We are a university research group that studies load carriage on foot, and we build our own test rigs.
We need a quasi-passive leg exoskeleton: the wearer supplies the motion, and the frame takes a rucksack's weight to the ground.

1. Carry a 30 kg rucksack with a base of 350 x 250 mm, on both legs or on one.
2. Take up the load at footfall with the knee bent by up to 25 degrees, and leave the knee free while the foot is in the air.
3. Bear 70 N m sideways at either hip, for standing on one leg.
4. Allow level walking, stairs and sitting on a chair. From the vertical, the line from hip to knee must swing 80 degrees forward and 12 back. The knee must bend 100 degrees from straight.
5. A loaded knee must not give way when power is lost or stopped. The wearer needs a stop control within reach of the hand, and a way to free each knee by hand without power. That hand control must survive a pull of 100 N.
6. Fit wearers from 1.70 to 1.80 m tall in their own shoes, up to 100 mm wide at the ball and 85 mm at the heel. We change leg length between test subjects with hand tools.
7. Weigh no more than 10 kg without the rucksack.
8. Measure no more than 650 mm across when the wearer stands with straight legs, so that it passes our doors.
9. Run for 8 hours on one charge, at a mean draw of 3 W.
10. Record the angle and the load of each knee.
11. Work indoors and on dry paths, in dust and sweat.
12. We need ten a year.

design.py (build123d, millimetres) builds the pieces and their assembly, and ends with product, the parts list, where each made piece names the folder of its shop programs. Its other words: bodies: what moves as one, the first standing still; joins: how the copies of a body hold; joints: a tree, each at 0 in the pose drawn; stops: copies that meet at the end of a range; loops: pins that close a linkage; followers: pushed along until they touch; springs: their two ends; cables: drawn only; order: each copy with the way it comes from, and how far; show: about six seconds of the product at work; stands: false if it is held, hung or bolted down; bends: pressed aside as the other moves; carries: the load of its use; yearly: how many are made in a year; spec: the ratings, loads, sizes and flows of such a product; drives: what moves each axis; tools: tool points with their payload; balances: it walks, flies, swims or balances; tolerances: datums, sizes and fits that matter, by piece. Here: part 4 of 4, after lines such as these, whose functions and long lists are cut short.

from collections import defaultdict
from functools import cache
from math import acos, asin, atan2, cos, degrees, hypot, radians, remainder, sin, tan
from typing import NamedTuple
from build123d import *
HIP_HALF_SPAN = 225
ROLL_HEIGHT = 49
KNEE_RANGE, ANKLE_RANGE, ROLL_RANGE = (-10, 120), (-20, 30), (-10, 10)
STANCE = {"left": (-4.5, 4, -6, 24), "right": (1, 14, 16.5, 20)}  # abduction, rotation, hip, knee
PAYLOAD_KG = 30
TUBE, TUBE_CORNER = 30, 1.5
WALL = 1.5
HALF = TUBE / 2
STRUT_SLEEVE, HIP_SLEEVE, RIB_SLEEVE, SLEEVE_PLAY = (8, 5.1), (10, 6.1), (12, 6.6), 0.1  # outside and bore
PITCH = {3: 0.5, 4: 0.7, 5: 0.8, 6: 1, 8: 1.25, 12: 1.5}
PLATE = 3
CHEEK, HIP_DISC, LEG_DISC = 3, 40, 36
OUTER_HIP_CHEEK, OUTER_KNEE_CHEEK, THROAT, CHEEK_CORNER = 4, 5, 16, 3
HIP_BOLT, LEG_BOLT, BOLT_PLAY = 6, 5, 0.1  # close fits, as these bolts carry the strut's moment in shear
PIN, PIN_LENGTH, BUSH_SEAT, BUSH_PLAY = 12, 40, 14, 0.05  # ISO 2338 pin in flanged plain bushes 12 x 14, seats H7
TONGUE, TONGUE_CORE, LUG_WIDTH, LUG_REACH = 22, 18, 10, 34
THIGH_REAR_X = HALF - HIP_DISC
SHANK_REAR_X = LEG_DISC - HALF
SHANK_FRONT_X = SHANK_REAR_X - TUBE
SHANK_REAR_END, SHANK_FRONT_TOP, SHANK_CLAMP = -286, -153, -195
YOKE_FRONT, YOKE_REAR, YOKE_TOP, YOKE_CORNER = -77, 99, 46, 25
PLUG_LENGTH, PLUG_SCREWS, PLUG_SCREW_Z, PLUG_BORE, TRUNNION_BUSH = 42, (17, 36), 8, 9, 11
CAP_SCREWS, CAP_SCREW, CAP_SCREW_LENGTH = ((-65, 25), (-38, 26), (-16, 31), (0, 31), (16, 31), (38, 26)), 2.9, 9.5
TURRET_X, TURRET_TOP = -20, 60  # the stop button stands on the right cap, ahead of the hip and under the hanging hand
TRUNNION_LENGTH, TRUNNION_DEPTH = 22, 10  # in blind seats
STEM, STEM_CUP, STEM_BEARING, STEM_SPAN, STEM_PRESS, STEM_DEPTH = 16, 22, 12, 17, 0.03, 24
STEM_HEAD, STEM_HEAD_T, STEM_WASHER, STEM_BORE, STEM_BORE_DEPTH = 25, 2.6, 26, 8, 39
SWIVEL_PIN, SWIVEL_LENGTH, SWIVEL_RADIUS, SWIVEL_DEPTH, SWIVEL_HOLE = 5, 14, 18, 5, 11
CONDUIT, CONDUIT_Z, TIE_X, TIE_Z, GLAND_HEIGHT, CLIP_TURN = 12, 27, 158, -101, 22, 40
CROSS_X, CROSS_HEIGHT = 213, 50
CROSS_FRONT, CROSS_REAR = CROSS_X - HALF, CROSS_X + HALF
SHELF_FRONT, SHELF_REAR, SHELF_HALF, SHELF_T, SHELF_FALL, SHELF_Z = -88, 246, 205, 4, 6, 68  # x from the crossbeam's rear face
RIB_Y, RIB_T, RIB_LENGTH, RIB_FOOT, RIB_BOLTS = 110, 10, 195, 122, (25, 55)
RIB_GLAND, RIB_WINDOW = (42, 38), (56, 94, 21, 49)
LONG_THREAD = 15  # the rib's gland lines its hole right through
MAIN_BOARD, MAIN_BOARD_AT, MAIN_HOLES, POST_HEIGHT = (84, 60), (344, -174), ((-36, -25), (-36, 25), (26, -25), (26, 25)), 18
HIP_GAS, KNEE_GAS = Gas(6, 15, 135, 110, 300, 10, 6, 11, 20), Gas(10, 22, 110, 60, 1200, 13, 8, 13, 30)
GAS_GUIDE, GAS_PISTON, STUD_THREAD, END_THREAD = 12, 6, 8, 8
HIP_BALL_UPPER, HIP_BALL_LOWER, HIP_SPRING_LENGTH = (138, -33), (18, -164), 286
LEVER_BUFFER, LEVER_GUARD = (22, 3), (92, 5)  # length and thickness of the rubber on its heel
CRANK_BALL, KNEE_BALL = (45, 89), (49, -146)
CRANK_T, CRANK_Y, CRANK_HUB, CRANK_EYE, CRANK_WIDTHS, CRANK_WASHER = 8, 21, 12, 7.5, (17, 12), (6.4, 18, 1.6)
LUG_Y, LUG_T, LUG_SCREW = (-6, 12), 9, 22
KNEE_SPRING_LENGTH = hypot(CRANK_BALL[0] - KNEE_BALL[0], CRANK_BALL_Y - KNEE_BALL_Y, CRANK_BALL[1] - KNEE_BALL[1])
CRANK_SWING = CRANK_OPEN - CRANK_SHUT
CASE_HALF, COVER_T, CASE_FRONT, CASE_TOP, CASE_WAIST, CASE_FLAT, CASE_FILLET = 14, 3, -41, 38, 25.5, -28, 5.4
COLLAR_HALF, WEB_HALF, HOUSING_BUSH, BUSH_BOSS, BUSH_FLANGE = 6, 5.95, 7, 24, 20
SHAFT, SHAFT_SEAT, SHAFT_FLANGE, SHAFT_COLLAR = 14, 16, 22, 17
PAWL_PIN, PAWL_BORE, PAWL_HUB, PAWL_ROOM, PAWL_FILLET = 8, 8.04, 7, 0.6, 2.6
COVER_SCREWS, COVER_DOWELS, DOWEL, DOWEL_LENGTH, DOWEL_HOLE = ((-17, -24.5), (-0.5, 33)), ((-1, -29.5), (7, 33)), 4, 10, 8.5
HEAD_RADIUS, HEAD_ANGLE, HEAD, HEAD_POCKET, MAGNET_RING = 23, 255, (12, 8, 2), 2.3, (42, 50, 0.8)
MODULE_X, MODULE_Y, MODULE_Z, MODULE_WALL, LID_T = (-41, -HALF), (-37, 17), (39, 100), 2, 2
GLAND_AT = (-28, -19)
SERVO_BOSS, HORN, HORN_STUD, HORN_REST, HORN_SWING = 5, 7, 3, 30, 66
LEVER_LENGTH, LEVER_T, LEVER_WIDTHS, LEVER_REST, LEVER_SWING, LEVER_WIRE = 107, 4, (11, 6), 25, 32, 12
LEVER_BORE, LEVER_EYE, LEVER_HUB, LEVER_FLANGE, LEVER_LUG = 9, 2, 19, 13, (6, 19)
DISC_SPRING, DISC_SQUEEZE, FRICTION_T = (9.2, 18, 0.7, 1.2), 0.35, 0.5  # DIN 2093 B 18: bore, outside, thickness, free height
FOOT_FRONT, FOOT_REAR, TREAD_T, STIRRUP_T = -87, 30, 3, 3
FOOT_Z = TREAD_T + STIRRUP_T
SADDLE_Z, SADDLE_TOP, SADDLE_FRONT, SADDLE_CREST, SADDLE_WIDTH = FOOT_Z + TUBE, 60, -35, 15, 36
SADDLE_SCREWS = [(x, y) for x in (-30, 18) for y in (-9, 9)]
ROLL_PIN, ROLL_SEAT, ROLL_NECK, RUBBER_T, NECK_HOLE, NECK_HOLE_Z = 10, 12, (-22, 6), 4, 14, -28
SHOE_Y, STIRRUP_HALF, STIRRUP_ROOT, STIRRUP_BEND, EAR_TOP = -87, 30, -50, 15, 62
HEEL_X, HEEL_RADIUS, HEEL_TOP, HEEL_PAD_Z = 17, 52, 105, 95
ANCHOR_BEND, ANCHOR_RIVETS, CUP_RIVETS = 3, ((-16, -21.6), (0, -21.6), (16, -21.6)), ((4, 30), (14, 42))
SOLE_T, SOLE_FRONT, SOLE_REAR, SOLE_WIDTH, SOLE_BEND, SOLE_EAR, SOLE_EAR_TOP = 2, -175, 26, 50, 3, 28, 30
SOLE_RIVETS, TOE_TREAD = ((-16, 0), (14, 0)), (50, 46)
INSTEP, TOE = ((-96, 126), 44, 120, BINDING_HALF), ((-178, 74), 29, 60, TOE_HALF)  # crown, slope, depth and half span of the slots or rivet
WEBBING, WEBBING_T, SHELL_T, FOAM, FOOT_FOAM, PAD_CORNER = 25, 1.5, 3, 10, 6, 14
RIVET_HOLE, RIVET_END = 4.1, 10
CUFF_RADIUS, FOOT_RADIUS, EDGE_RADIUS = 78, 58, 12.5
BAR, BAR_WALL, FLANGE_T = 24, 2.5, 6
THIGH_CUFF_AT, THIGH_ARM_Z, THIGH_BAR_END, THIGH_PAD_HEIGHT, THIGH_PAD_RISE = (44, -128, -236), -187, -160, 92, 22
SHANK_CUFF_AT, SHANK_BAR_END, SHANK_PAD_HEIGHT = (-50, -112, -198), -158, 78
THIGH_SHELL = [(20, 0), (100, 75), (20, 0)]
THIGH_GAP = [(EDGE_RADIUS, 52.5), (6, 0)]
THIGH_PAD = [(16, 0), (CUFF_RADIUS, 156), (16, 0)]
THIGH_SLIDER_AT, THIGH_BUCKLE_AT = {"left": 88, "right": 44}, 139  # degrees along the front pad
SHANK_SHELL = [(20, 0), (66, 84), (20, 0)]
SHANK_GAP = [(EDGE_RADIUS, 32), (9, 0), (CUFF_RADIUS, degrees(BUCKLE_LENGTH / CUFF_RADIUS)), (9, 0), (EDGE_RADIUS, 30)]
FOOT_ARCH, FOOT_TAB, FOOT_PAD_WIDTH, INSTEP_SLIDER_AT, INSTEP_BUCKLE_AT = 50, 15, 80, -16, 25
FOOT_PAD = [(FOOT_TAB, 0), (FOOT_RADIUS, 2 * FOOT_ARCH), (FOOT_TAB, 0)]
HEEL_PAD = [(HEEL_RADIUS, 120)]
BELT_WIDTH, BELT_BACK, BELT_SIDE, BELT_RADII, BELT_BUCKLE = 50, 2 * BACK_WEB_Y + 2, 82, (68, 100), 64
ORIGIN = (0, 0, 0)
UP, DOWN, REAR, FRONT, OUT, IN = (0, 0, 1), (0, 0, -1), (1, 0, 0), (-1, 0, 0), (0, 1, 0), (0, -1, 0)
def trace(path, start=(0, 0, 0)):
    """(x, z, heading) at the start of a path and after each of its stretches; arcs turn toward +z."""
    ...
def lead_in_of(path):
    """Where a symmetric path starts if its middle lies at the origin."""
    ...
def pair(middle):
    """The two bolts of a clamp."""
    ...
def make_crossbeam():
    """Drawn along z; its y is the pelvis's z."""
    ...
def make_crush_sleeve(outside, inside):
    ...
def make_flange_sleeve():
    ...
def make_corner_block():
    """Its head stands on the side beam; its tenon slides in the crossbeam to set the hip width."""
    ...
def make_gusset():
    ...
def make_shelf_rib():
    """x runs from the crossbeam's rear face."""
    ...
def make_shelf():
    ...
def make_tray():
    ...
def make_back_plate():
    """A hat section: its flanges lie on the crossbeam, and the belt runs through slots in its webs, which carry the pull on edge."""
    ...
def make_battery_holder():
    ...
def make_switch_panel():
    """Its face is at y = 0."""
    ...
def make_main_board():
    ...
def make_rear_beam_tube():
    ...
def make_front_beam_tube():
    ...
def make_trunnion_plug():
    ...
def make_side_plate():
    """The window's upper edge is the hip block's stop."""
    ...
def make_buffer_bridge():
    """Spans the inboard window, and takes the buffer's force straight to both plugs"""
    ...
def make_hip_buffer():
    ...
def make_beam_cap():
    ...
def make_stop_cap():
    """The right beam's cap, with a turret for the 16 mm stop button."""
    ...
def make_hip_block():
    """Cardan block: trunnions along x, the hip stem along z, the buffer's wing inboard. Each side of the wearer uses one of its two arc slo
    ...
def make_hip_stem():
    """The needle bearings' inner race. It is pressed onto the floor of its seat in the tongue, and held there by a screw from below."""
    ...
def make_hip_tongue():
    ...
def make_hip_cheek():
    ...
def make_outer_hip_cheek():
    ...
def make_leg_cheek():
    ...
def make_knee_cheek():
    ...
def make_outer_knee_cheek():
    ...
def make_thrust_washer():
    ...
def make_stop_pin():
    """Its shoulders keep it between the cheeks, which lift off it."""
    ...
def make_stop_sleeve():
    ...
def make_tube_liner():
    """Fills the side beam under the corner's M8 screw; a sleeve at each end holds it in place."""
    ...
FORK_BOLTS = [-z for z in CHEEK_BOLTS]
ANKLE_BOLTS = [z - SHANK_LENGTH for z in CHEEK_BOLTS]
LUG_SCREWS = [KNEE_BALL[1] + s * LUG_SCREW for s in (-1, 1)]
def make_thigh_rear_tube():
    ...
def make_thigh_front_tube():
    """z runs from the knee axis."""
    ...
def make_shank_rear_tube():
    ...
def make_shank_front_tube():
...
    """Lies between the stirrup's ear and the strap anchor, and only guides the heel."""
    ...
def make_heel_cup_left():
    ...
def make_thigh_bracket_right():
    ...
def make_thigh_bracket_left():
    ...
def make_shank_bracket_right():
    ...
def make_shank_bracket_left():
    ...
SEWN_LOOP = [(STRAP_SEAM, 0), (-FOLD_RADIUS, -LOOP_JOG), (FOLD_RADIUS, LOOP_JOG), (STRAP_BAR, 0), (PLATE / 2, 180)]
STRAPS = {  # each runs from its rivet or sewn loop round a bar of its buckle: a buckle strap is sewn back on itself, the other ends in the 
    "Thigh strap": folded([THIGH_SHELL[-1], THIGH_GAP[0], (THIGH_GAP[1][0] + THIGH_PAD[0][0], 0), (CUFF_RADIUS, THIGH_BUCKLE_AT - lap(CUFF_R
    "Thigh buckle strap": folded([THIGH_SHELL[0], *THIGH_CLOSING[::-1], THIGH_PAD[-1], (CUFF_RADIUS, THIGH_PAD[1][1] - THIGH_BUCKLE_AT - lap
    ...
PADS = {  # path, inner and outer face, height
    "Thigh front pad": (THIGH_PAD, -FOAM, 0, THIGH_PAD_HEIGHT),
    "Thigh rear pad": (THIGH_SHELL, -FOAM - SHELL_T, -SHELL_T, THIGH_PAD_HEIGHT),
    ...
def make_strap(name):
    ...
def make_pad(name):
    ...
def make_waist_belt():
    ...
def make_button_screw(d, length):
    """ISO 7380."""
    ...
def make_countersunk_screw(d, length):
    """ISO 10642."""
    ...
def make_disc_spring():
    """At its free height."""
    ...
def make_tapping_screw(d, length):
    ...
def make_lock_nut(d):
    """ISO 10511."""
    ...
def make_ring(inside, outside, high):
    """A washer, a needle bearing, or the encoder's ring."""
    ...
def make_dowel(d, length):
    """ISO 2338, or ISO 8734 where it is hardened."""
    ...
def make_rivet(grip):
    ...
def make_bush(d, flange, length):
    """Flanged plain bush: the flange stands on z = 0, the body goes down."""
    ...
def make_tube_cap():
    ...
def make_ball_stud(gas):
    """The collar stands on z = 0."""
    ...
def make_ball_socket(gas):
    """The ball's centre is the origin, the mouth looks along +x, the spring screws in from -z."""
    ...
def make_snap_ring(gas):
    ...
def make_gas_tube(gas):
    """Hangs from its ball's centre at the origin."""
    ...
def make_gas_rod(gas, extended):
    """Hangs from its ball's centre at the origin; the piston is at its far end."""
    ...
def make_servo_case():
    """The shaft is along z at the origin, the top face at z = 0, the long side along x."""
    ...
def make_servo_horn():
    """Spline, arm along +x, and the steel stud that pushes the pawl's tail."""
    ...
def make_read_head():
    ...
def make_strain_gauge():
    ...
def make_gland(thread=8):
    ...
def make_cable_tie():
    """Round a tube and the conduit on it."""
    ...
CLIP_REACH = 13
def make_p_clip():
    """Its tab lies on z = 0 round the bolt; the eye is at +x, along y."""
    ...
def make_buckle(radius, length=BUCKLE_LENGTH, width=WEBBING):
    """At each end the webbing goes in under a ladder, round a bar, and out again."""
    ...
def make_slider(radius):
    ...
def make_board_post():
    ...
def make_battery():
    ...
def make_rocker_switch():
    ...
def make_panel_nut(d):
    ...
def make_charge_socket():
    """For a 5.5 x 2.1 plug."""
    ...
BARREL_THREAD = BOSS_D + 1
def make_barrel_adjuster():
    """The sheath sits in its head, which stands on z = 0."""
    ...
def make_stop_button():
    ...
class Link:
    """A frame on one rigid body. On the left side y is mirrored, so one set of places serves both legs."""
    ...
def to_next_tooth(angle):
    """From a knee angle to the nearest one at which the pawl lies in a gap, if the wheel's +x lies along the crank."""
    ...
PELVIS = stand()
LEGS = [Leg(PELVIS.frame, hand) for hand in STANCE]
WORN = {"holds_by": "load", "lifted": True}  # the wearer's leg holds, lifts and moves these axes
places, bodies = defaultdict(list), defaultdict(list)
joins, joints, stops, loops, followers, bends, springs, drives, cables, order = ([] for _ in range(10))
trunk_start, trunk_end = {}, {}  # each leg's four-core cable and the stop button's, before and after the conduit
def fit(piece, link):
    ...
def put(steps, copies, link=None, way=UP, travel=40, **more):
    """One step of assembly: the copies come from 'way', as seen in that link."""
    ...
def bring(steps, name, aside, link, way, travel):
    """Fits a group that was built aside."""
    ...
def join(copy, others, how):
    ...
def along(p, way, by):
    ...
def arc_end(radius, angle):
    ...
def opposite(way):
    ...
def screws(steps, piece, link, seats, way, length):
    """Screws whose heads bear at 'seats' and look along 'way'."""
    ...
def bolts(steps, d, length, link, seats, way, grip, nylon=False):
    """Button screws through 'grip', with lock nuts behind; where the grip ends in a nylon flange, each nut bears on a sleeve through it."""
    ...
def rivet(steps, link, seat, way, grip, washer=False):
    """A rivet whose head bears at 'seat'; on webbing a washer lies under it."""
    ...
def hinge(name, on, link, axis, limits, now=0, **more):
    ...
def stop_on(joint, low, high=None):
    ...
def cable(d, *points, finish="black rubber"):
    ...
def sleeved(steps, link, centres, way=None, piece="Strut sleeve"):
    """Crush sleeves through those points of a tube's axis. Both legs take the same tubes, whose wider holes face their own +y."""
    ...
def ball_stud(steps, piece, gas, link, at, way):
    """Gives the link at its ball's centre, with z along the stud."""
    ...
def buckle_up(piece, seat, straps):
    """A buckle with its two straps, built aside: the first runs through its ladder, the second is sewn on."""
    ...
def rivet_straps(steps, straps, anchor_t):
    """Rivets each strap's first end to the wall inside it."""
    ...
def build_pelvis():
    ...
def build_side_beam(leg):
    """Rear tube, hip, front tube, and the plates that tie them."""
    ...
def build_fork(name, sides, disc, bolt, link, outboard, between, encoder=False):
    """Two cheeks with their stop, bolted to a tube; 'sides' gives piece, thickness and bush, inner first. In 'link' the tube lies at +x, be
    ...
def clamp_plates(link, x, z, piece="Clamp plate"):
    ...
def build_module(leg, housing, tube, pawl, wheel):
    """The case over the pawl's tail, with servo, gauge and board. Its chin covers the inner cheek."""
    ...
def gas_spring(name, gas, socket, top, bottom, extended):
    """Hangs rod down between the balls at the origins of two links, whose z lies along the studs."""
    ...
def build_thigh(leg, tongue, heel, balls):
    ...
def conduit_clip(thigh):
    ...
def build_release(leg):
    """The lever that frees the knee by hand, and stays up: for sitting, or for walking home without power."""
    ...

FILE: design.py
def build_shank(leg, housing, *knee):
    s, c, hand, rear, front = leg.shank, leg.crank, leg.hand, [], []
    unlatched = {f"{hand} release servo": HORN_SWING}
    put(rear, fit("Shank rear tube", s.at((SHANK_REAR_X, 0, 0))))
    put(rear, fit("Spring lug", s.at((LEG_DISC, 0, KNEE_BALL[1]), OUT, (0, 0, s.side))), s, REAR, 10)
    put(rear, [fit("Screw M6x10", s.at((LEG_DISC - WALL, 0, z), FRONT)) for z in LUG_SCREWS], s, FRONT, 45)
    lower = ball_stud(rear, "Large ball stud", KNEE_GAS, s, (KNEE_BALL[0], LUG_Y[1], KNEE_BALL[1]), OUT)
    sleeved(rear, s, [(SHANK_REAR_X, 0, z) for z in (*FORK_BOLTS, *pair(SHANK_CLAMP))])
    sides = ("Knee cheek", CHEEK, "Knee bush"), ("Outer knee cheek", OUTER_KNEE_CHEEK, "Outer knee bush")
    sleeve = build_fork(f"{hand} knee", sides, LEG_DISC, LEG_BOLT, s, OUT, rear, encoder=True)
    stop_on(hinge(f"{hand} knee", leg.thigh.body, s, IN, KNEE_RANGE, leg.angles[3], after=unlatched, **WORN), (sleeve, housing))
    build_module(leg, housing, *knee)

    put(order, fit("Spring crank", c.at((0, CRANK_Y + CRANK_T / 2, 0), (CRANK_BALL[0], 0, CRANK_BALL[1]), (CRANK_BALL[1], 0, -CRANK_BALL[0]))), c, OUT, 10)
    put(order, fit("Crank washer", c.at((0, CRANK_FACE, 0), OUT)), c, OUT, 5)
    screws(order, "Screw M6x12", c, [(0, CRANK_FACE + CRANK_WASHER[2], 0)], OUT, 12)
    upper = ball_stud(order, "Large ball stud", KNEE_GAS, c, (CRANK_BALL[0], CRANK_FACE, CRANK_BALL[1]), OUT)
    unit = gas_spring(f"{hand} knee spring", KNEE_GAS, ("Large ball socket", "Large snap ring"), upper, lower, KNEE_SPRING_LENGTH)
    stop_on(hinge(f"{hand} knee spring", s.body, c, OUT, (0, CRANK_SWING), after=unlatched, holds_by="load"), unit)

    tube = put(front, fit("Shank front tube", s.at((SHANK_FRONT_X, 0, 0))))
    sleeved(front, s, [(SHANK_FRONT_X, 0, z) for z in (*pair(SHANK_CLAMP), *ANKLE_BOLTS)])
    join(put(front, fit("Tube cap", s.at((SHANK_FRONT_X, 0, SHANK_FRONT_TOP))), s, UP, 10), tube, "press")
    bring(order, f"{hand} shank front tube", front, s, FRONT, 20)
    clamp_plates(s, SHANK_FRONT_X + HALF, SHANK_CLAMP)
    bolts(order, 5, 45, s, [(SHANK_REAR_X, HALF + PLATE, z) for z in pair(SHANK_CLAMP)], OUT, TUBE + 2 * PLATE)


def build_binding(leg, steps):
    """Stirrup, sole plate, strap anchor and heel cup, with the straps over instep and toes."""
    f, hand = leg.foot, leg.hand
    stirrup = put(steps, fit(f"Stirrup {hand}", f))
    sole = put(steps, fit("Sole plate", f.at((0, SHOE_Y, 0))), f, UP, 10)
    for x, y in SOLE_RIVETS:
        rivet(steps, f, (x, SHOE_Y + y, FOOT_Z + SOLE_T), UP, SOLE_T + STIRRUP_T, washer=True)
    put(steps, fit(f"Strap anchor {hand}", f), f, UP, 10)
    for x, y in ANCHOR_RIVETS:
        rivet(steps, f, (x, y, TREAD_T), DOWN, PLATE + STIRRUP_T)
    cup = put(steps, fit(f"Heel cup {hand}", f), f, UP, 70)
    for y, way in ((EAR_Y, IN), (ANCHOR_Y, OUT)):
        for x, z in CUP_RIVETS:
            rivet(steps, f, (x, y, z), way, SHELL_T + PLATE)
    instep, toe = (f.at((x, SHOE_Y, z), (sin(radians(slope)), 0, -cos(radians(slope))), OUT) for (x, z), slope, *_ in (INSTEP, TOE))

    (x, z, _), webbing = trace(SEWN_LOOP)[-1], []
    for piece, s in (("Instep strap", -1), ("Instep buckle strap", 1)):  # each is sewn to itself, round a bar
        slot = instep.at((s * INSTEP[3], 0, INSTEP[2]), (-s, 0, 0), DOWN)
        webbing.append(put(steps, fit(piece, slot.node((x, z, 180))), in_place="threaded"))
    buckle, slider = (instep.node(arc_end(FOOT_RADIUS, angle)) for angle in (INSTEP_BUCKLE_AT, INSTEP_SLIDER_AT))
    put(steps, fit("Instep buckle", buckle), along=webbing[1])
    join(put(steps, fit("Foot slider", slider), slider, DOWN, 10), webbing[0], "sew")
    join(put(steps, fit("Foot pad", instep.node(lead_in_of(FOOT_PAD))), instep, UP, 12), webbing[0], "glue")

    straps = [(piece, toe.at((s * TOE[3], 0, TOE[2] + RIVET_END), (-s, 0, 0), DOWN)) for piece, s in (("Toe strap", -1), ("Toe buckle strap", 1))]
    loop, webbing = buckle_up("Foot buckle", toe, straps)
    join(put(loop, fit("Foot pad", toe.node(lead_in_of(FOOT_PAD))), toe, UP, 12), webbing[0], "glue")
    bring(steps, f"{hand} toe straps", loop, toe, DOWN, 60)
    rivet_straps(steps, straps, SOLE_T)
    join(sole, webbing, "glue")
    heel = f.at((HEEL_X + HEEL_RADIUS, SHOE_Y, HEEL_PAD_Z), FRONT, OUT)
    join(put(steps, fit("Heel pad", heel.node(lead_in_of(HEEL_PAD))), heel, UP, 20), cup, "glue")
    join(put(steps, fit("Toe tread", f.at((SOLE_EAR_X, SHOE_Y, 0))), f, DOWN, 10), sole, "glue")
    return stirrup


def build_foot(leg):
    h, f, hand, head, binding, ground = leg.heel, leg.foot, leg.hand, [], [], []
    tongue = put(head, fit("Ankle tongue", h))
    join(put(head, fit("Pivot pin", h.at((0, -PIN_LENGTH / 2, 0), OUT)), h, OUT, 35), tongue, "press")
    for x, way in zip(ROLL_NECK, (FRONT, REAR)):
        join(put(head, fit("Roll bush", leg.rocker.at((x, 0, 0), way)), h, way, 14), tongue, "press")
    for way in (IN, OUT):
        put(head, fit("Thrust washer", h.at(along(ORIGIN, way, TONGUE / 2), way)), h, way, 12)
    sleeve = build_fork(f"{hand} ankle", [("Leg cheek", CHEEK, "Cheek bush")] * 2, LEG_DISC, LEG_BOLT, leg.ankle.turn(OUT, 180), OUT, head)
    stop_on(hinge(f"{hand} ankle", leg.shank.body, h, OUT, ANKLE_RANGE, leg.dorsiflexion, **WORN), (sleeve, tongue))
    saddle = put(order, fit("Foot saddle", f), h, DOWN, 25)
    join(put(order, fit("Roll pin", f.at((SADDLE_FRONT, 0, ROLL_HEIGHT), REAR)), f, FRONT, 52), saddle, "press")
    stop_on(hinge(f"{hand} ankle roll", h.body, f.at((0, 0, ROLL_HEIGHT)), REAR, ROLL_RANGE, leg.roll, **WORN), (tongue, saddle))

    lying = f.at((0, 0, FOOT_Z + HALF), REAR, UP)
    tube = put(ground, fit("Ground tube", lying))
    sleeved(ground, f, [(x, y, FOOT_Z + HALF) for x, y in SADDLE_SCREWS], UP)
    join(put(ground, fit("Ankle rubber", f.at((sum(ROLL_NECK) / 2, 0, SADDLE_Z))), f, UP, 10), tube, "glue")
    bring(order, f"{hand} ground tube", ground, f, DOWN, 10)
    stirrup = build_binding(leg, binding)
    bring(order, f"{hand} binding", binding, f, (0, -1, -0.2), 40)
    screws(order, "Screw M4x40", f, [(x, y, TREAD_T) for x, y in SADDLE_SCREWS], DOWN, 40)
    tread = f.at((0, 0, TREAD_T / 2))
    join(put(order, fit("Tread", Link(f.body, tread.frame * Rot(-90 * f.side, 0, 0))), f, DOWN, 10), stirrup, "glue")


def cuff_nodes(link, shell_path, gap):
    """Frames round a cuff: the two ends of the shell's arc come second and third, and the last is where the loose pad begins."""
    return [link.node(n) for n in trace(shell_path + gap, lead_in_of(shell_path))]


def line_cuff(steps, link, bracket, shell_pad, loose_pad, straps, webbing, way):
    """The bracket goes into the loop of its straps and is riveted to them; both pads are glued in."""
    holder = put(steps, fit(bracket, link), link, UP, 60)
    rivet_straps(steps, straps, SHELL_T)
    join(put(steps, fit(*shell_pad), link, way, 12), holder, "glue")
    join(put(steps, fit(*loose_pad), link, opposite(way), 12), webbing[0], "glue")


def build_cuffs(leg):
    t, s, hand = leg.thigh, leg.shank, leg.hand
    nodes = cuff_nodes(t.at(THIGH_CUFF_AT, FRONT, IN), THIGH_SHELL, THIGH_GAP)
    buckle, slider = (nodes[-1].node(trace([THIGH_PAD[0], (CUFF_RADIUS, angle)])[-1]) for angle in (THIGH_BUCKLE_AT, THIGH_SLIDER_AT[hand]))
    straps = [("Thigh strap", nodes[2]), ("Thigh buckle strap", nodes[1].turn(UP, 180))]
    steps, webbing = buckle_up("Cuff buckle", buckle, straps)
    join(put(steps, fit("Cuff slider", slider), slider, DOWN, 10), webbing[0], "sew")
    raised = Link(t.body, Pos(Vector(t.way(UP)) * THIGH_PAD_RISE) * nodes[0].frame)
    line_cuff(steps, t, f"Thigh bracket {hand}", ("Thigh rear pad", raised), ("Thigh front pad", nodes[-1]), straps, webbing, FRONT)
    order.extend([{"group": f"{hand} thigh cuff", "steps": steps}, {"put": [f"@{hand} thigh cuff"], "path": [[3 * v for v in t.way(IN)], [260 * v for v in t.way(REAR)]]}])
    bolts(order, 5, 45, t, [(THIGH_REAR_X, HALF, z) for z in pair(THIGH_ARM_Z)], OUT, TUBE + FLANGE_T, nylon=True)

    nodes = cuff_nodes(s.at(SHANK_CUFF_AT, REAR, IN), SHANK_SHELL, SHANK_GAP)
    straps = [("Shank strap", nodes[1].turn(UP, 180)), ("Shank buckle strap", nodes[2])]
    steps, webbing = buckle_up("Cuff buckle", nodes[-4].node(arc_end(CUFF_RADIUS, SHANK_GAP[2][1] / 2)), straps)
    line_cuff(steps, s, f"Shank bracket {hand}", ("Shin pad", nodes[0]), ("Calf pad", nodes[-1]), straps, webbing, REAR)
    bring(order, f"{hand} shank cuff", steps, s, IN, 20)
    bolts(order, 5, 50, s, [(SHANK_FRONT_X, HALF + PLATE, z) for z in pair(SHANK_CLAMP)], OUT, TUBE + 2 * PLATE + FLANGE_T, nylon=True)


def lay_conduit(leg):
    """From the rib's gland over the corner, along the side beam, round the front of the hip and down to the knee module."""
    b, t, gland = leg.beam, leg.thigh, (CROSS_REAR + RIB_GLAND[0], RIB_Y + RIB_T / 2 - HIP_HALF_SPAN + GLAND_HEIGHT, RIB_GLAND[1])
    route = [
        b.way_point(gland, OUT), b.way_point(along(gland, OUT, 45), OUT), b.way_point((252, -2, 62), (-1, 0.2, 0.8)), b.way_point((CROSS_X - 3, 0, 78), FRONT),
        b.way_point((184, 0, 52), (-0.1, 0, -1)), b.way_point((TIE_X, 0, CONDUIT_Z), FRONT), b.way_point((YOKE_REAR, 0, CONDUIT_Z), FRONT), b.way_point((YOKE_FRONT, 0, CONDUIT_Z), FRONT),
        b.way_point((-130, 10, -28), DOWN), t.way_point((-62, 28, -38), (1, 0.15, -0.6)), t.way_point((THIGH_REAR_X, CONDUIT_Z, TIE_Z), (-0.1, -0.08, -1)),
        conduit_clip(t).way_point((CLIP_REACH, 0, CONDUIT / 2 + 1.2), OUT), t.way_point((-84, 8, -192), (-0.1, -0.7, -1)), leg.knee.way_point((*GLAND_AT, MODULE_Z[1] + GLAND_HEIGHT), DOWN),
    ]
    cable(CONDUIT, *route)
    cable(3, *trunk_start[leg.hand], *route, *trunk_end[leg.hand])
    if leg.hand == "right":  # the stop button's two cores leave by a slit in the conduit, under the turret
        cable(3, *trunk_start["stop"], *route[:7], b.way_point((TURRET_X + 12, 0, CONDUIT_Z), FRONT), b.way_point((TURRET_X, 0, TURRET_TOP - 22), UP))


build_pelvis()
for leg in LEGS:
    build_shank(leg, *build_thigh(leg, *build_side_beam(leg)))
    build_release(leg)
    build_foot(leg)
    build_cuffs(leg)
    lay_conduit(leg)


if __name__ == "__main__":
    assembly = Compound(children=[
        *[place * make_crossbeam() for place in places["Crossbeam"]],  # Crossbeam
        *[place * make_corner_block() for place in places["Corner block"]],  # Corner block
        *[place * make_button_screw(5, 40) for place in places["Screw M5x40"]],  # Screw M5x40
        *[place * make_lock_nut(5) for place in places["Lock nut M5"]],  # Lock nut M5
        *[place * make_crush_sleeve(*RIB_SLEEVE) for place in places["Crush sleeve"]],  # Crush sleeve
        *[place * make_back_plate() for place in places["Back plate"]],  # Back plate
        *[place * make_shelf_rib() for place in places["Shelf rib"]],  # Shelf rib
        *[place * make_button_screw(6, 45) for place in places["Screw M6x45"]],  # Screw M6x45
        *[place * make_gland(LONG_THREAD) for place in places["Long gland"]],  # Long gland
        *[place * make_tray() for place in places["Tray"]],  # Tray
        *[place * make_board_post() for place in places["Board post"]],  # Board post
        *[place * make_button_screw(3, 8) for place in places["Screw M3x8"]],  # Screw M3x8
        *[place * make_main_board() for place in places["Main board"]],  # Main board
        *[place * make_battery() for place in places["Battery"]],  # Battery
        *[place * make_battery_holder() for place in places["Battery holder"]],  # Battery holder
        *[place * make_switch_panel() for place in places["Switch panel"]],  # Switch panel
        *[place * make_button_screw(3, 10) for place in places["Screw M3x10"]],  # Screw M3x10
        *[place * make_lock_nut(3) for place in places["Lock nut M3"]],  # Lock nut M3
        *[place * make_rocker_switch() for place in places["Main switch"]],  # Main switch
        *[place * make_stop_button() for place in places["Stop button"]],  # Stop button
        *[place * make_panel_nut(16) for place in places["Panel nut"]],  # Panel nut
        *[place * make_charge_socket() for place in places["Charge socket"]],  # Charge socket
        *[place * make_panel_nut(8) for place in places["Socket nut"]],  # Socket nut
        *[place * make_button_screw(4, 8) for place in places["Screw M4x8"]],  # Screw M4x8
        *[place * make_shelf() for place in places["Shelf"]],  # Shelf
        *[place * make_countersunk_screw(4, 10) for place in places["Countersunk screw M4x10"]],  # Countersunk screw M4x10

        *[place * make_buckle(0, BELT_BUCKLE, BELT_WIDTH) for place in places["Belt buckle"]],  # Belt buckle
        *[place * make_waist_belt() for place in places["Waist belt"]],  # Waist belt
        *[place * make_pad("Lumbar pad") for place in places["Lumbar pad"]],  # Lumbar pad
        *[place * make_rear_beam_tube() for place in places["Rear beam tube"]],  # Rear beam tube
        *[place * make_crush_sleeve(*STRUT_SLEEVE) for place in places["Strut sleeve"]],  # Strut sleeve
        *[place * make_tube_liner() for place in places["Tube liner"]],  # Tube liner
        *[place * make_spring_hanger() for place in places["Spring hanger"]],  # Spring hanger
        *[place * make_ball_stud(HIP_GAS) for place in places["Ball stud"]],  # Ball stud
        *[place * make_trunnion_plug() for place in places["Trunnion plug"]],  # Trunnion plug
        *[place * make_bush(PIN, BUSH_FLANGE, TRUNNION_BUSH) for place in places["Trunnion bush"]],  # Trunnion bush
        *[place * make_front_beam_tube() for place in places["Front beam tube"]],  # Front beam tube
        *[place * make_tube_cap() for place in places["Tube cap"]],  # Tube cap
        *[place * make_button_screw(8, 45) for place in places["Screw M8x45"]],  # Screw M8x45
        *[place * make_gusset() for place in places["Gusset"]],  # Gusset
        *[place * make_button_screw(5, 10) for place in places["Screw M5x10"]],  # Screw M5x10
        *[place * make_hip_block() for place in places["Hip block"]],  # Hip block
        *[place * make_ring(STEM + 0.04, STEM_CUP, STEM_BEARING) for place in places["Stem bearing"]],  # Stem bearing
        *[place * make_dowel(PIN, TRUNNION_LENGTH) for place in places["Trunnion"]],  # Trunnion
        *[place * make_hip_buffer() for place in places["Hip buffer"]],  # Hip buffer
        *[place * make_ring(STEM + 0.2, STEM_WASHER, 0.95) for place in places["Stem washer"]],  # Stem washer
        *[place * make_hip_tongue() for place in places["Hip tongue"]],  # Hip tongue
        *[place * make_dowel(SWIVEL_PIN, SWIVEL_LENGTH) for place in places["Swivel pin"]],  # Swivel pin
        *[place * make_hip_stem() for place in places["Hip stem"]],  # Hip stem
        *[place * make_button_screw(5, 16) for place in places["Screw M5x16"]],  # Screw M5x16
        *[place * make_spring_lever() for place in places["Spring lever"]],  # Spring lever
        *[place * make_lever_pad(*LEVER_BUFFER) for place in places["Lever buffer"]],  # Lever buffer
        *[place * make_lever_pad(*LEVER_GUARD) for place in places["Lever guard"]],  # Lever guard
        *[place * make_bush(PIN, BUSH_FLANGE, CHEEK) for place in places["Cheek bush"]],  # Cheek bush
        *[place * make_dowel(PIN, PIN_LENGTH) for place in places["Pivot pin"]],  # Pivot pin
        *[place * make_side_plate() for place in places["Side plate"]],  # Side plate
        *[place * make_button_screw(5, 12) for place in places["Screw M5x12"]],  # Screw M5x12
        *[place * make_beam_cap() for place in places["Beam cap"]],  # Beam cap
        *[place * make_stop_cap() for place in places["Stop cap"]],  # Stop cap
        *[place * make_tapping_screw(CAP_SCREW, CAP_SCREW_LENGTH) for place in places["Cap screw"]],  # Cap screw
        *[place * make_button_screw(4, 45) for place in places["Screw M4x45"]],  # Screw M4x45
        *[place * make_lock_nut(4) for place in places["Lock nut M4"]],  # Lock nut M4
        *[place * make_buffer_bridge() for place in places["Buffer bridge"]],  # Buffer bridge
        *[place * make_button_screw(5, 25) for place in places["Screw M5x25"]],  # Screw M5x25
        *[place * make_cable_tie() for place in places["Cable tie"]],  # Cable tie
        *[place * make_thigh_rear_tube() for place in places["Thigh rear tube"]],  # Thigh rear tube
        *[place * make_crush_sleeve(*HIP_SLEEVE) for place in places["Hip sleeve"]],  # Hip sleeve
        *[place * make_hip_cheek() for place in places["Hip cheek"]],  # Hip cheek
        *[place * make_outer_hip_cheek() for place in places["Outer hip cheek"]],  # Outer hip cheek
        *[place * make_bush(PIN, BUSH_FLANGE, OUTER_HIP_CHEEK) for place in places["Outer hip bush"]],  # Outer hip bush
        *[place * make_stop_pin() for place in places["Stop pin"]],  # Stop pin
        *[place * make_stop_sleeve() for place in places["Stop sleeve"]],  # Stop sleeve
        *[place * make_lock_nut(6) for place in places["Lock nut M6"]],  # Lock nut M6
        *[place * make_knee_housing_left() for place in places["Knee housing left"]],  # Knee housing left
        *[place * make_dowel(DOWEL, DOWEL_LENGTH) for place in places["Knee dowel"]],  # Knee dowel
        *[place * make_dowel(PAWL_PIN, 2 * CASE_HALF) for place in places["Pawl pin"]],  # Pawl pin
        *[place * make_read_head() for place in places["Encoder head"]],  # Encoder head
        *[place * make_clutch_shaft() for place in places["Clutch shaft"]],  # Clutch shaft
        *[place * make_ratchet_wheel() for place in places["Ratchet wheel"]],  # Ratchet wheel
        *[place * make_bush(SHAFT, SHAFT_FLANGE, HOUSING_BUSH) for place in places["Housing bush"]],  # Housing bush
        *[place * make_pawl_left() for place in places["Pawl left"]],  # Pawl left
        *[place * make_pawl_spring() for place in places["Pawl spring"]],  # Pawl spring
        *[place * make_knee_gasket() for place in places["Knee gasket"]],  # Knee gasket
        *[place * make_knee_cover_left() for place in places["Knee cover left"]],  # Knee cover left
        *[place * make_countersunk_screw(3, 8) for place in places["Countersunk screw M3x8"]],  # Countersunk screw M3x8
        *[place * make_thigh_front_tube() for place in places["Thigh front tube"]],  # Thigh front tube
        *[place * make_module_case_left() for place in places["Module case left"]],  # Module case left
        *[place * make_button_screw(4, 12) for place in places["Screw M4x12"]],  # Screw M4x12
        *[place * make_strain_gauge() for place in places["Strain gauge"]],  # Strain gauge
        *[place * make_gland() for place in places["Conduit gland"]],  # Conduit gland
        *[place * make_panel_nut(12) for place in places["Gland nut"]],  # Gland nut
        *[place * make_servo_case() for place in places["Servo case"]],  # Servo case
        *[place * make_servo_horn() for place in places["Servo horn"]],  # Servo horn
        *[place * make_tapping_screw(2.2, 6.5) for place in places["Tapping screw 2.2x6.5"]],  # Tapping screw 2.2x6.5
        *[place * make_module_lid_left() for place in places["Module lid left"]],  # Module lid left
        *[place * make_knee_board() for place in places["Knee board"]],  # Knee board
        *[place * make_lamp_pane() for place in places["Lamp pane"]],  # Lamp pane
        *[place * make_clamp_plate() for place in places["Clamp plate"]],  # Clamp plate
        *[place * make_button_screw(5, 45) for place in places["Screw M5x45"]],  # Screw M5x45
        *[place * make_p_clip() for place in places["P-clip"]],  # P-clip
        *[place * make_tie_plate() for place in places["Tie plate"]],  # Tie plate
        *[place * make_release_post() for place in places["Release post"]],  # Release post
        *[place * make_gas_tube(HIP_GAS) for place in places["Hip spring tube"]],  # Hip spring tube
        *[place * make_gas_rod(HIP_GAS, HIP_SPRING_LENGTH) for place in places["Hip spring rod"]],  # Hip spring rod
        *[place * make_ball_socket(HIP_GAS) for place in places["Ball socket"]],  # Ball socket
        *[place * make_snap_ring(HIP_GAS) for place in places["Snap ring"]],  # Snap ring
        *[place * make_shank_rear_tube() for place in places["Shank rear tube"]],  # Shank rear tube
        *[place * make_spring_lug() for place in places["Spring lug"]],  # Spring lug
        *[place * make_button_screw(6, 10) for place in places["Screw M6x10"]],  # Screw M6x10
        *[place * make_ball_stud(KNEE_GAS) for place in places["Large ball stud"]],  # Large ball stud
        *[place * make_knee_cheek() for place in places["Knee cheek"]],  # Knee cheek
        *[place * make_bush(SHAFT, SHAFT_FLANGE, CHEEK) for place in places["Knee bush"]],  # Knee bush
        *[place * make_outer_knee_cheek() for place in places["Outer knee cheek"]],  # Outer knee cheek
        *[place * make_bush(SHAFT, SHAFT_FLANGE, OUTER_KNEE_CHEEK) for place in places["Outer knee bush"]],  # Outer knee bush
        *[place * make_ring(*MAGNET_RING) for place in places["Encoder ring"]],  # Encoder ring
        *[place * make_spring_crank() for place in places["Spring crank"]],  # Spring crank
        *[place * make_ring(*CRANK_WASHER) for place in places["Crank washer"]],  # Crank washer
        *[place * make_button_screw(6, 12) for place in places["Screw M6x12"]],  # Screw M6x12
        *[place * make_gas_tube(KNEE_GAS) for place in places["Knee spring tube"]],  # Knee spring tube
        *[place * make_gas_rod(KNEE_GAS, KNEE_SPRING_LENGTH) for place in places["Knee spring rod"]],  # Knee spring rod
        *[place * make_ball_socket(KNEE_GAS) for place in places["Large ball socket"]],  # Large ball socket
        *[place * make_snap_ring(KNEE_GAS) for place in places["Large snap ring"]],  # Large snap ring
        *[place * make_shank_front_tube() for place in places["Shank front tube"]],  # Shank front tube
        *[place * make_release_arm_left() for place in places["Release arm left"]],  # Release arm left
        *[place * make_lever_bush() for place in places["Lever bush"]],  # Lever bush
        *[place * make_disc_spring() for place in places["Disc spring"]],  # Disc spring
        *[place * make_release_lever() for place in places["Release lever"]],  # Release lever
        *[place * make_ring(LEVER_BORE, DISC_SPRING[1], FRICTION_T) for place in places["Friction washer"]],  # Friction washer
        *[place * make_button_screw(5, 20) for place in places["Screw M5x20"]],  # Screw M5x20
        *[place * make_barrel_adjuster() for place in places["Barrel adjuster"]],  # Barrel adjuster
        *[place * make_ankle_tongue() for place in places["Ankle tongue"]],  # Ankle tongue
        *[place * make_bush(ROLL_PIN, 18, 11) for place in places["Roll bush"]],  # Roll bush
        *[place * make_thrust_washer() for place in places["Thrust washer"]],  # Thrust washer
        *[place * make_leg_cheek() for place in places["Leg cheek"]],  # Leg cheek
        *[place * make_foot_saddle() for place in places["Foot saddle"]],  # Foot saddle
        *[place * make_dowel(ROLL_PIN, 50) for place in places["Roll pin"]],  # Roll pin
        *[place * make_ground_tube() for place in places["Ground tube"]],  # Ground tube
        *[place * make_ankle_rubber() for place in places["Ankle rubber"]],  # Ankle rubber
        *[place * make_stirrup_left() for place in places["Stirrup left"]],  # Stirrup left
        *[place * make_sole_plate() for place in places["Sole plate"]],  # Sole plate
        *[place * make_ring(4.3, 9, 0.8) for place in places["Washer M4"]],  # Washer M4
        *[place * make_rivet(5.8) for place in places["Rivet 4x5.8"]],  # Rivet 4x5.8
        *[place * make_strap_anchor_left() for place in places["Strap anchor left"]],  # Strap anchor left
        *[place * make_rivet(6) for place in places["Rivet 4x6"]],  # Rivet 4x6
        *[place * make_heel_cup_left() for place in places["Heel cup left"]],  # Heel cup left
        *[place * make_buckle(FOOT_RADIUS) for place in places["Foot buckle"]],  # Foot buckle
        *[place * make_buckle(FOOT_RADIUS) for place in places["Instep buckle"]],  # Instep buckle
        *[place * make_strap("Instep strap") for place in places["Instep strap"]],  # Instep strap
        *[place * make_strap("Instep buckle strap") for place in places["Instep buckle strap"]],  # Instep buckle strap
        *[place * make_slider(FOOT_RADIUS) for place in places["Foot slider"]],  # Foot slider
        *[place * make_pad("Foot pad") for place in places["Foot pad"]],  # Foot pad
        *[place * make_strap("Toe strap") for place in places["Toe strap"]],  # Toe strap
        *[place * make_strap("Toe buckle strap") for place in places["Toe buckle strap"]],  # Toe buckle strap
        *[place * make_rivet(4.3) for place in places["Rivet 4x4.3"]],  # Rivet 4x4.3
        *[place * make_pad("Heel pad") for place in places["Heel pad"]],  # Heel pad
        *[place * make_toe_tread() for place in places["Toe tread"]],  # Toe tread
        *[place * make_button_screw(4, 40) for place in places["Screw M4x40"]],  # Screw M4x40
        *[place * make_tread() for place in places["Tread"]],  # Tread
        *[place * make_buckle(CUFF_RADIUS) for place in places["Cuff buckle"]],  # Cuff buckle
        *[place * make_strap("Thigh strap") for place in places["Thigh strap"]],  # Thigh strap
        *[place * make_strap("Thigh buckle strap") for place in places["Thigh buckle strap"]],  # Thigh buckle strap
        *[place * make_slider(CUFF_RADIUS) for place in places["Cuff slider"]],  # Cuff slider
        *[place * make_thigh_bracket_left() for place in places["Thigh bracket left"]],  # Thigh bracket left
        *[place * make_rivet(5.3) for place in places["Rivet 4x5.3"]],  # Rivet 4x5.3
        *[place * make_pad("Thigh rear pad") for place in places["Thigh rear pad"]],  # Thigh rear pad
        *[place * make_pad("Thigh front pad") for place in places["Thigh front pad"]],  # Thigh front pad
        *[place * make_flange_sleeve() for place in places["Flange sleeve"]],  # Flange sleeve
        *[place * make_strap("Shank strap") for place in places["Shank strap"]],  # Shank strap
        *[place * make_strap("Shank buckle strap") for place in places["Shank buckle strap"]],  # Shank buckle strap
        *[place * make_shank_bracket_left() for place in places["Shank bracket left"]],  # Shank bracket left
        *[place * make_pad("Shin pad") for place in places["Shin pad"]],  # Shin pad
        *[place * make_pad("Calf pad") for place in places["Calf pad"]],  # Calf pad
        *[place * make_button_screw(5, 50) for place in places["Screw M5x50"]],  # Screw M5x50
        *[place * make_knee_housing_right() for place in places["Knee housing right"]],  # Knee housing right
        *[place * make_pawl_right() for place in places["Pawl right"]],  # Pawl right
        *[place * make_knee_cover_right() for place in places["Knee cover right"]],  # Knee cover right
        *[place * make_module_case_right() for place in places["Module case right"]],  # Module case right
        *[place * make_module_lid_right() for place in places["Module lid right"]],  # Module lid right
        *[place * make_release_arm_right() for place in places["Release arm right"]],  # Release arm right
        *[place * make_stirrup_right() for place in places["Stirrup right"]],  # Stirrup right
        *[place * make_strap_anchor_right() for place in places["Strap anchor right"]],  # Strap anchor right
        *[place * make_heel_cup_right() for place in places["Heel cup right"]],  # Heel cup right
        *[place * make_thigh_bracket_right() for place in places["Thigh bracket right"]],  # Thigh bracket right
        *[place * make_shank_bracket_right() for place in places["Shank bracket right"]],  # Shank bracket right
    ])


def made(material, finish, *names, **more):
    return {name: {"folder": name.lower().replace(" ", "_"), "material": material, "finish": finish, **more} for name in names}


def handed(*names):
    return [f"{name} {hand}" for name in names for hand in STANCE]


def bought(name, finish, material, grams, *threads, **more):
    return {"bought": name, "finish": finish, "material": material, "grams": grams, **({"threads": list(threads)} if threads else {}), **more}


def thread(male, d, pitch, z0, z1):
    return {"male": male, "d": d, "pitch": pitch, "from": [0, 0, z0], "to": [0, 0, z1]}


def ball_joint(gas, stud_grams, socket_grams, stud, socket, ring):
    size, pitch = f"{'wide-angle, ' * (gas is HIP_GAS)}{gas.ball} mm ball, M{gas.thread}", PITCH[gas.thread]
    return {
        stud: bought(f"ball stud DIN 71803, {size} x {STUD_THREAD}", "zinc steel", "steel", stud_grams, thread(True, gas.thread, pitch, 0, -STUD_THREAD)),
        socket: bought(f"ball socket DIN 71805, {size}", "zinc steel", "steel", socket_grams, thread(False, gas.thread, pitch, -gas.socket, END_THREAD + 0.5 - gas.socket)),
        ring: bought(f"snap ring of a DIN 71805 socket, {gas.ball} mm ball", "steel", "spring steel", 0.2, flexible=True),
    }


def gas_unit(gas, tube_grams, rod_grams, name):
    sold, end = f"gas spring {gas.rod}/{gas.body}, {gas.newtons} N, stroke {gas.stroke}", thread(True, gas.thread, PITCH[gas.thread], -gas.socket, END_THREAD - gas.socket)
    return {f"{name} tube": bought(sold, "black paint", "steel", tube_grams, end), f"{name} rod": bought(sold, "chrome", "steel", rod_grams, end)}


def standard(prefix, norm, finish):
    """Every size in use of one kind of standard part."""
    return {name: {"bought": f"{norm} {name.split()[-1]}", "finish": finish} for name in places if name.startswith(prefix)}


def stride(moment):
    """One moment of the walk, the right leg half a stride after the left. The pawl drops in at heel strike, so that the knee's bending
    loads its gas spring, and is lifted at push-off, when the spring is at its full length again."""
    move, servos = {}, {}
    for leg, lag in zip(LEGS, (0, PUSH_OFF)):
        hand, phase = leg.hand, (moment + lag) % MOMENTS
        abduction, rotation, hip, knee, ankle, roll = GAIT[hand][phase]
        strike = GAIT[hand][0][3]
        angles = abduction, rotation, hip, knee + to_next_tooth(strike + leg.wheel_turn), ankle, roll
        for axis, angle, drawn in zip(("abduction", "rotation", "hip", "knee", "ankle", "ankle roll"), angles, (*leg.angles, leg.dorsiflexion, leg.roll)):
            move[f"{hand} {axis}"] = round(angle - drawn, 2)
        move[f"{hand} hip past its spring"] = 0
        move[f"{hand} knee spring"] = knee - strike if phase <= PUSH_OFF else 0
        servos[f"{hand} release servo"] = 0 if phase < PUSH_OFF else HORN_SWING
    return [{"move": move, "seconds": 0.3}, *[{"move": servos, "seconds": 0.15}] * (moment % PUSH_OFF == 0)]


def both(axis, angle, seconds):
    return {"move": {f"{hand} {axis}": angle for hand in STANCE}, "seconds": seconds}


ANODISED, NYLON, BLACKENED = "black anodised", "black plastic", "blackened steel"
SERVO_NAME = "brushless steel-geared micro servo with Hall sensor, 120 degrees of travel, 8.4 V, 0.9 N m and 1.9 A at stall, 29 x 13 x 30"
# The six axes from heel strike through stance, on the hip's buffer, to push-off, then at lift, reach and lowering.
GAIT = {
    "left": [(2, 6, 25, 31, 7, 1), (-3, 6, 21, 35, 13, 6), (-4, 6, 15, 37, 20, 7), (-3, 8, 6, 36, 28, 6), (2, 8, -9, 31, 29, 1), (8, 10, 25, 72, 22, -5), (9, 12, 38, 58, 10, -6), (7, 9, 33, 36, 3, -4)],
    "right": [(-1, 6, 20, 20, -1, -1), (-4, 6, 17, 29, 10, 2), (-5, 6, 12, 31, 17, 3), (-4, 8, 2, 29, 25, 2), (-1, 8, -10, 20, 28, -1), (4, 10, 25, 68, 22, -6), (5, 12, 36, 52, 10, -7), (3, 9, 25, 20, -2, -5)],
}
MOMENTS, PUSH_OFF = 8, 4

product = {
    "name": "Load-carrying leg exoskeleton",
    "yearly": 10,
    "pieces": {
        **made("aluminium 6061-T6", ANODISED, "Crossbeam", "Rear beam tube", "Front beam tube", "Thigh rear tube", "Thigh front tube", "Shank rear tube", "Shank front tube", "Ground tube"),
        **made("aluminium 6061-T6", ANODISED, "Corner block", "Gusset", "Shelf", "Shelf rib", "Trunnion plug", "Clamp plate", "Tie plate", "Foot saddle", "Release post"),
        **made("aluminium 6061-T6", "aluminium", "Crush sleeve", "Hip sleeve", "Strut sleeve", "Tube liner"),
        **made("aluminium 5052-H32", ANODISED, "Tray", "Back plate", *handed("Strap anchor")),
        **made("aluminium 7075-T6", ANODISED, "Side plate", "Buffer bridge", "Hip block", "Hip tongue", "Ankle tongue", "Hip cheek", "Knee cheek", "Leg cheek"),
        **made("aluminium 7075-T6", ANODISED, "Outer hip cheek", "Outer knee cheek", "Flange sleeve"),
        **made("aluminium 7075-T6", ANODISED, "Spring hanger", "Spring lever", "Spring lug", "Release lever", *handed("Knee housing", "Knee cover", "Release arm", "Stirrup")),
        **made("alloy steel 42CrMo4", BLACKENED, "Stop pin", "Lever bush", "Clutch shaft", "Spring crank"),  # the first two from tempered bar
        **made("case-hardening steel 16MnCr5", "steel", "Ratchet wheel", *handed("Pawl")),
        **made("case-hardening steel 16MnCr5", BLACKENED, "Hip stem"),
        **made("spring steel", "steel", "Pawl spring"),
        **made("acetal (POM)", NYLON, "Thrust washer", "Stop sleeve"),
        **made("PA12", NYLON, "Beam cap", "Battery holder", "Stop cap", "Switch panel", *handed("Module case", "Thigh bracket", "Shank bracket", "Heel cup")),
        **made("PA12", "white plastic", *handed("Module lid")),
        **made("acrylic", "#f08a10 plastic", "Lamp pane"),
        **made("rubber", "black rubber", "Tread", "Toe tread", "Sole plate", "Ankle rubber", "Hip buffer", "Lever buffer"),
        **made("foam", "black foam", "Lever guard", "Knee gasket"),
        **made("foam", "#55565a foam", *PADS),
        **made("fabric", "#343538 fabric", *STRAPS, "Waist belt"),
        **made("FR4", "black", "Main board", "Knee board"),
        **standard("Screw", "ISO7380", BLACKENED),
        **standard("Countersunk screw", "ISO10642", BLACKENED),
        **standard("Tapping screw", "TAPPING", "zinc steel"),
        **standard("Lock nut", "ISO10511", BLACKENED),
        **standard("Washer", "ISO7089", BLACKENED),
        **standard("Rivet", "RIVET", BLACKENED),
        "Cap screw": {"bought": f"TAPPING {CAP_SCREW}x{CAP_SCREW_LENGTH}", "finish": BLACKENED},
        "Swivel pin": bought(f"hardened dowel pin ISO 8734 {SWIVEL_PIN} x {SWIVEL_LENGTH}", "steel", "bearing steel 100Cr6", 2.1),
        "Knee dowel": bought(f"hardened dowel pin ISO 8734 {DOWEL} x {DOWEL_LENGTH}", "steel", "bearing steel 100Cr6", 1),
        "Pawl pin": bought(f"hardened dowel pin ISO 8734 {PAWL_PIN} x {2 * CASE_HALF}", "steel", "bearing steel 100Cr6", 11),
        "Trunnion": {"bought": f"ISO2338 {PIN}x{TRUNNION_LENGTH}"},
        "Pivot pin": {"bought": f"ISO2338 {PIN}x{PIN_LENGTH}"},
        "Roll pin": {"bought": "ISO2338 10x50", "finish": BLACKENED},
        "Conduit gland": {"bought": "GLAND M12", "finish": NYLON},
        "Long gland": bought("cable gland M12 x 1.5 with long thread, 15 mm", NYLON, "PA6", 4, thread(True, 12, 1.5, 0, -LONG_THREAD)),
        "Main switch": {"bought": "SWITCH rocker"},
        "Charge socket": {"bought": "JACK 5.5x2.1"},
        "Socket nut": bought("panel nut M8 x 1", "nickel", "brass", 1, thread(False, 8, 1, 0, 3)),
        "Barrel adjuster": bought("Bowden barrel adjuster M5, self-locking", ANODISED, "aluminium", 2, thread(True, 5, 0.8, 0, -BARREL_THREAD)),
        "Stop button": bought("latching mushroom stop button, 16 mm, 1 NC, 5 A 30 V DC", "red plastic", "PC", 14, thread(True, 16, 1, 0, -12)),
        "Gland nut": bought("gland lock nut M12 x 1.5", NYLON, "PA6", 1, thread(False, 12, 1.5, 0, 3)),
        "Panel nut": bought("panel nut M16 x 1", NYLON, "PA6", 1, thread(False, 16, 1, 0, 3)),
        "Battery": bought("lithium pack 2 x 18650, 7.4 V 3.5 Ah, with protection board and thermistor", "blue plastic", "PVC", 98),
        "Board post": bought(f"hexagon spacer M3 x {POST_HEIGHT}", "nickel", "brass", 3, thread(False, 3, 0.5, 0, POST_HEIGHT)),
        "Crank washer": bought("large washer ISO 7093 M6", BLACKENED, "steel", 2.8),
        "Disc spring": bought("disc spring DIN 2093 B 18", BLACKENED, "spring steel", 1, flexible=True),
        "Friction washer": bought("stainless shim washer DIN 988 9 x 18 x 0.5", "stainless steel", "stainless steel 304", 0.7),
        "Trunnion bush": bought("flanged polymer plain bush 12 x 14 x 12", NYLON, "acetal (POM)", 1),
        "Cheek bush": bought("flanged PEEK plain bush 12 x 14 x 4, 150 MPa", NYLON, "PEEK", 0.5),
        "Knee bush": bought("flanged PEEK plain bush 14 x 16 x 4, 150 MPa", NYLON, "PEEK", 0.5),
        "Outer hip bush": bought("flanged PEEK plain bush 12 x 14 x 5, 150 MPa", NYLON, "PEEK", 0.5),
        "Outer knee bush": bought("flanged PEEK plain bush 14 x 16 x 6, 150 MPa", NYLON, "PEEK", 0.6),
        "Housing bush": bought("flanged PEEK plain bush 14 x 16 x 8, 150 MPa", NYLON, "PEEK", 0.8),
        "Stem bearing": bought("full-complement drawn cup needle bearing HN1612, 16 x 22 x 12", "steel", "bearing steel 100Cr6", 14),
        "Stem washer": bought("PEEK thrust washer 16 x 26 x 1", NYLON, "PEEK", 0.4),
        "Roll bush": bought("flanged polymer plain bush 10 x 12 x 12", NYLON, "acetal (POM)", 1),
        "Tube cap": bought("ribbed end cap for 30 x 30 x 1.5 tube", NYLON, "HDPE", 4),
        **ball_joint(HIP_GAS, 6, 16, "Ball stud", "Ball socket", "Snap ring"),
        **ball_joint(KNEE_GAS, 17, 33, "Large ball stud", "Large ball socket", "Large snap ring"),
        **gas_unit(HIP_GAS, 64, 32, "Hip spring"),
        **gas_unit(KNEE_GAS, 130, 65, "Knee spring"),
        "Servo case": bought(SERVO_NAME, NYLON, "aluminium", 26),
        "Servo horn": bought(SERVO_NAME, "aluminium", "aluminium", 2),
        "Encoder head": bought("absolute magnetic read head, SSI, 3.3 V 45 mA", NYLON, "FR4", 1),
        "Strain gauge": bought("foil strain gauge, full bridge, 1 kohm", "#b06a1c plastic", "PET", 0.1),
        "Encoder ring": bought("nonius magnet ring 42 x 50", "dark grey plastic", "rubber", 2),
        "Cable tie": bought("cable tie 7.6 x 200", NYLON, "PA6", 2, flexible=True),
        "P-clip": bought("P-clip 12 mm, M5", NYLON, "PA6", 2),
        "Cuff buckle": bought("contoured side-release buckle, 25 mm", "#1d355e plastic", "acetal (POM)", 9),
        "Foot buckle": bought("deep contoured side-release buckle, 25 mm", "#1d355e plastic", "acetal (POM)", 9),
        "Instep buckle": bought("deep contoured aluminium side-release buckle, 25 mm, 3 kN", "#1d355e paint", "aluminium", 24),
        "Belt buckle": bought("side-release buckle, 50 mm", NYLON, "acetal (POM)", 25),
        "Cuff slider": bought("contoured webbing slider, 25 mm", NYLON, "acetal (POM)", 3),
        "Foot slider": bought("deep contoured webbing slider, 25 mm", NYLON, "acetal (POM)", 3),
    },
    # Both dowels and the pawl's pin bear load in close fits, so their holes are reamed through knee cover and housing at once,
    # on a mandrel through the bush seats, and the two stay a pair
    "tolerances": {"together": [[f"Knee housing {hand}", f"Knee cover {hand}"] for hand in STANCE]},
    "bodies": dict(bodies),
    # Through bolts have lock nuts; screws and studs in tapped metal are set with medium threadlocker.
    # A buckle is sewn to one strap, and its ladder grips the other, whose tail sets the girth. Its two halves, which snap together, are drawn as one piece
    "joins": joins,
    "joints": joints,
    "stops": stops,
    "loops": loops,
    "followers": followers,
    "bends": bends,
    "springs": springs,
    "drives": drives,
    # Supply: the 7.4 V 3.5 Ah pack, with its own protection and thermistor, feeds the main board through a 5 A fuse and the main switch.
    # An 8.4 V 1 A charger plugs into the socket, which lies between fuse and switch.
    # Logic rail, 7.4 V 0.2 A: a 3.3 V regulator on each board, for controller, inertial sensor, encoder head, strain gauge and lamps.
    # Servo rail, 7.4 V 3.8 A with both at stall: through the stop button straight to the servos. Without it the springs turn them back and the pawls drop in, until the hand levers are lifted.
    # Each conduit holds four cores of 0.25 mm2: servo rail, logic rail, ground and bus. In each module three wires go from the board's PWM output to the servo,
    # a four-core lead from its SSI port to the encoder head, and one from its bridge amplifier to the gauge: a pawl is lifted once the thigh trails and its knee bears under 10 N m.
    # The conduit's ends butt against the glands, which grip the cable inside it
    "cables": cables,
    "order": order,
    "balances": True,  # it walks only on its wearer, who keeps the balance
    "stands": False,  # worn: the pack hangs behind the heels, and the wearer holds the frame upright
    "tools": [{"on": "Shelf-1", "at": PELVIS.point((CROSS_REAR + 30, 0, SHELF_Z)), "payload_kg": PAYLOAD_KG}],
    "carries": [{"on": ["Shelf-1"], "newtons": round(PAYLOAD_KG * 9.81)}],
    "show": [
        both("hand release", LEVER_SWING, 0.4), both("hand release", 0, 0.4), {"light": True, "seconds": 0.3}, both("release servo", HORN_SWING, 0.15),
        *[step for moment in range(PUSH_OFF, PUSH_OFF + 2 * MOMENTS) for step in stride(moment)],
    ],
    "spec": {
        "grams": 10000,
        "volts": 7.4,
        "watts": 3,
        "run_hours": 8,
        "loads": [{"joint": f"{hand} {axis}", **load} for hand in STANCE for axis, load in (("abduction", {"newton_metres": 70}), ("hand release", {"newtons": 100}))],
    },
}
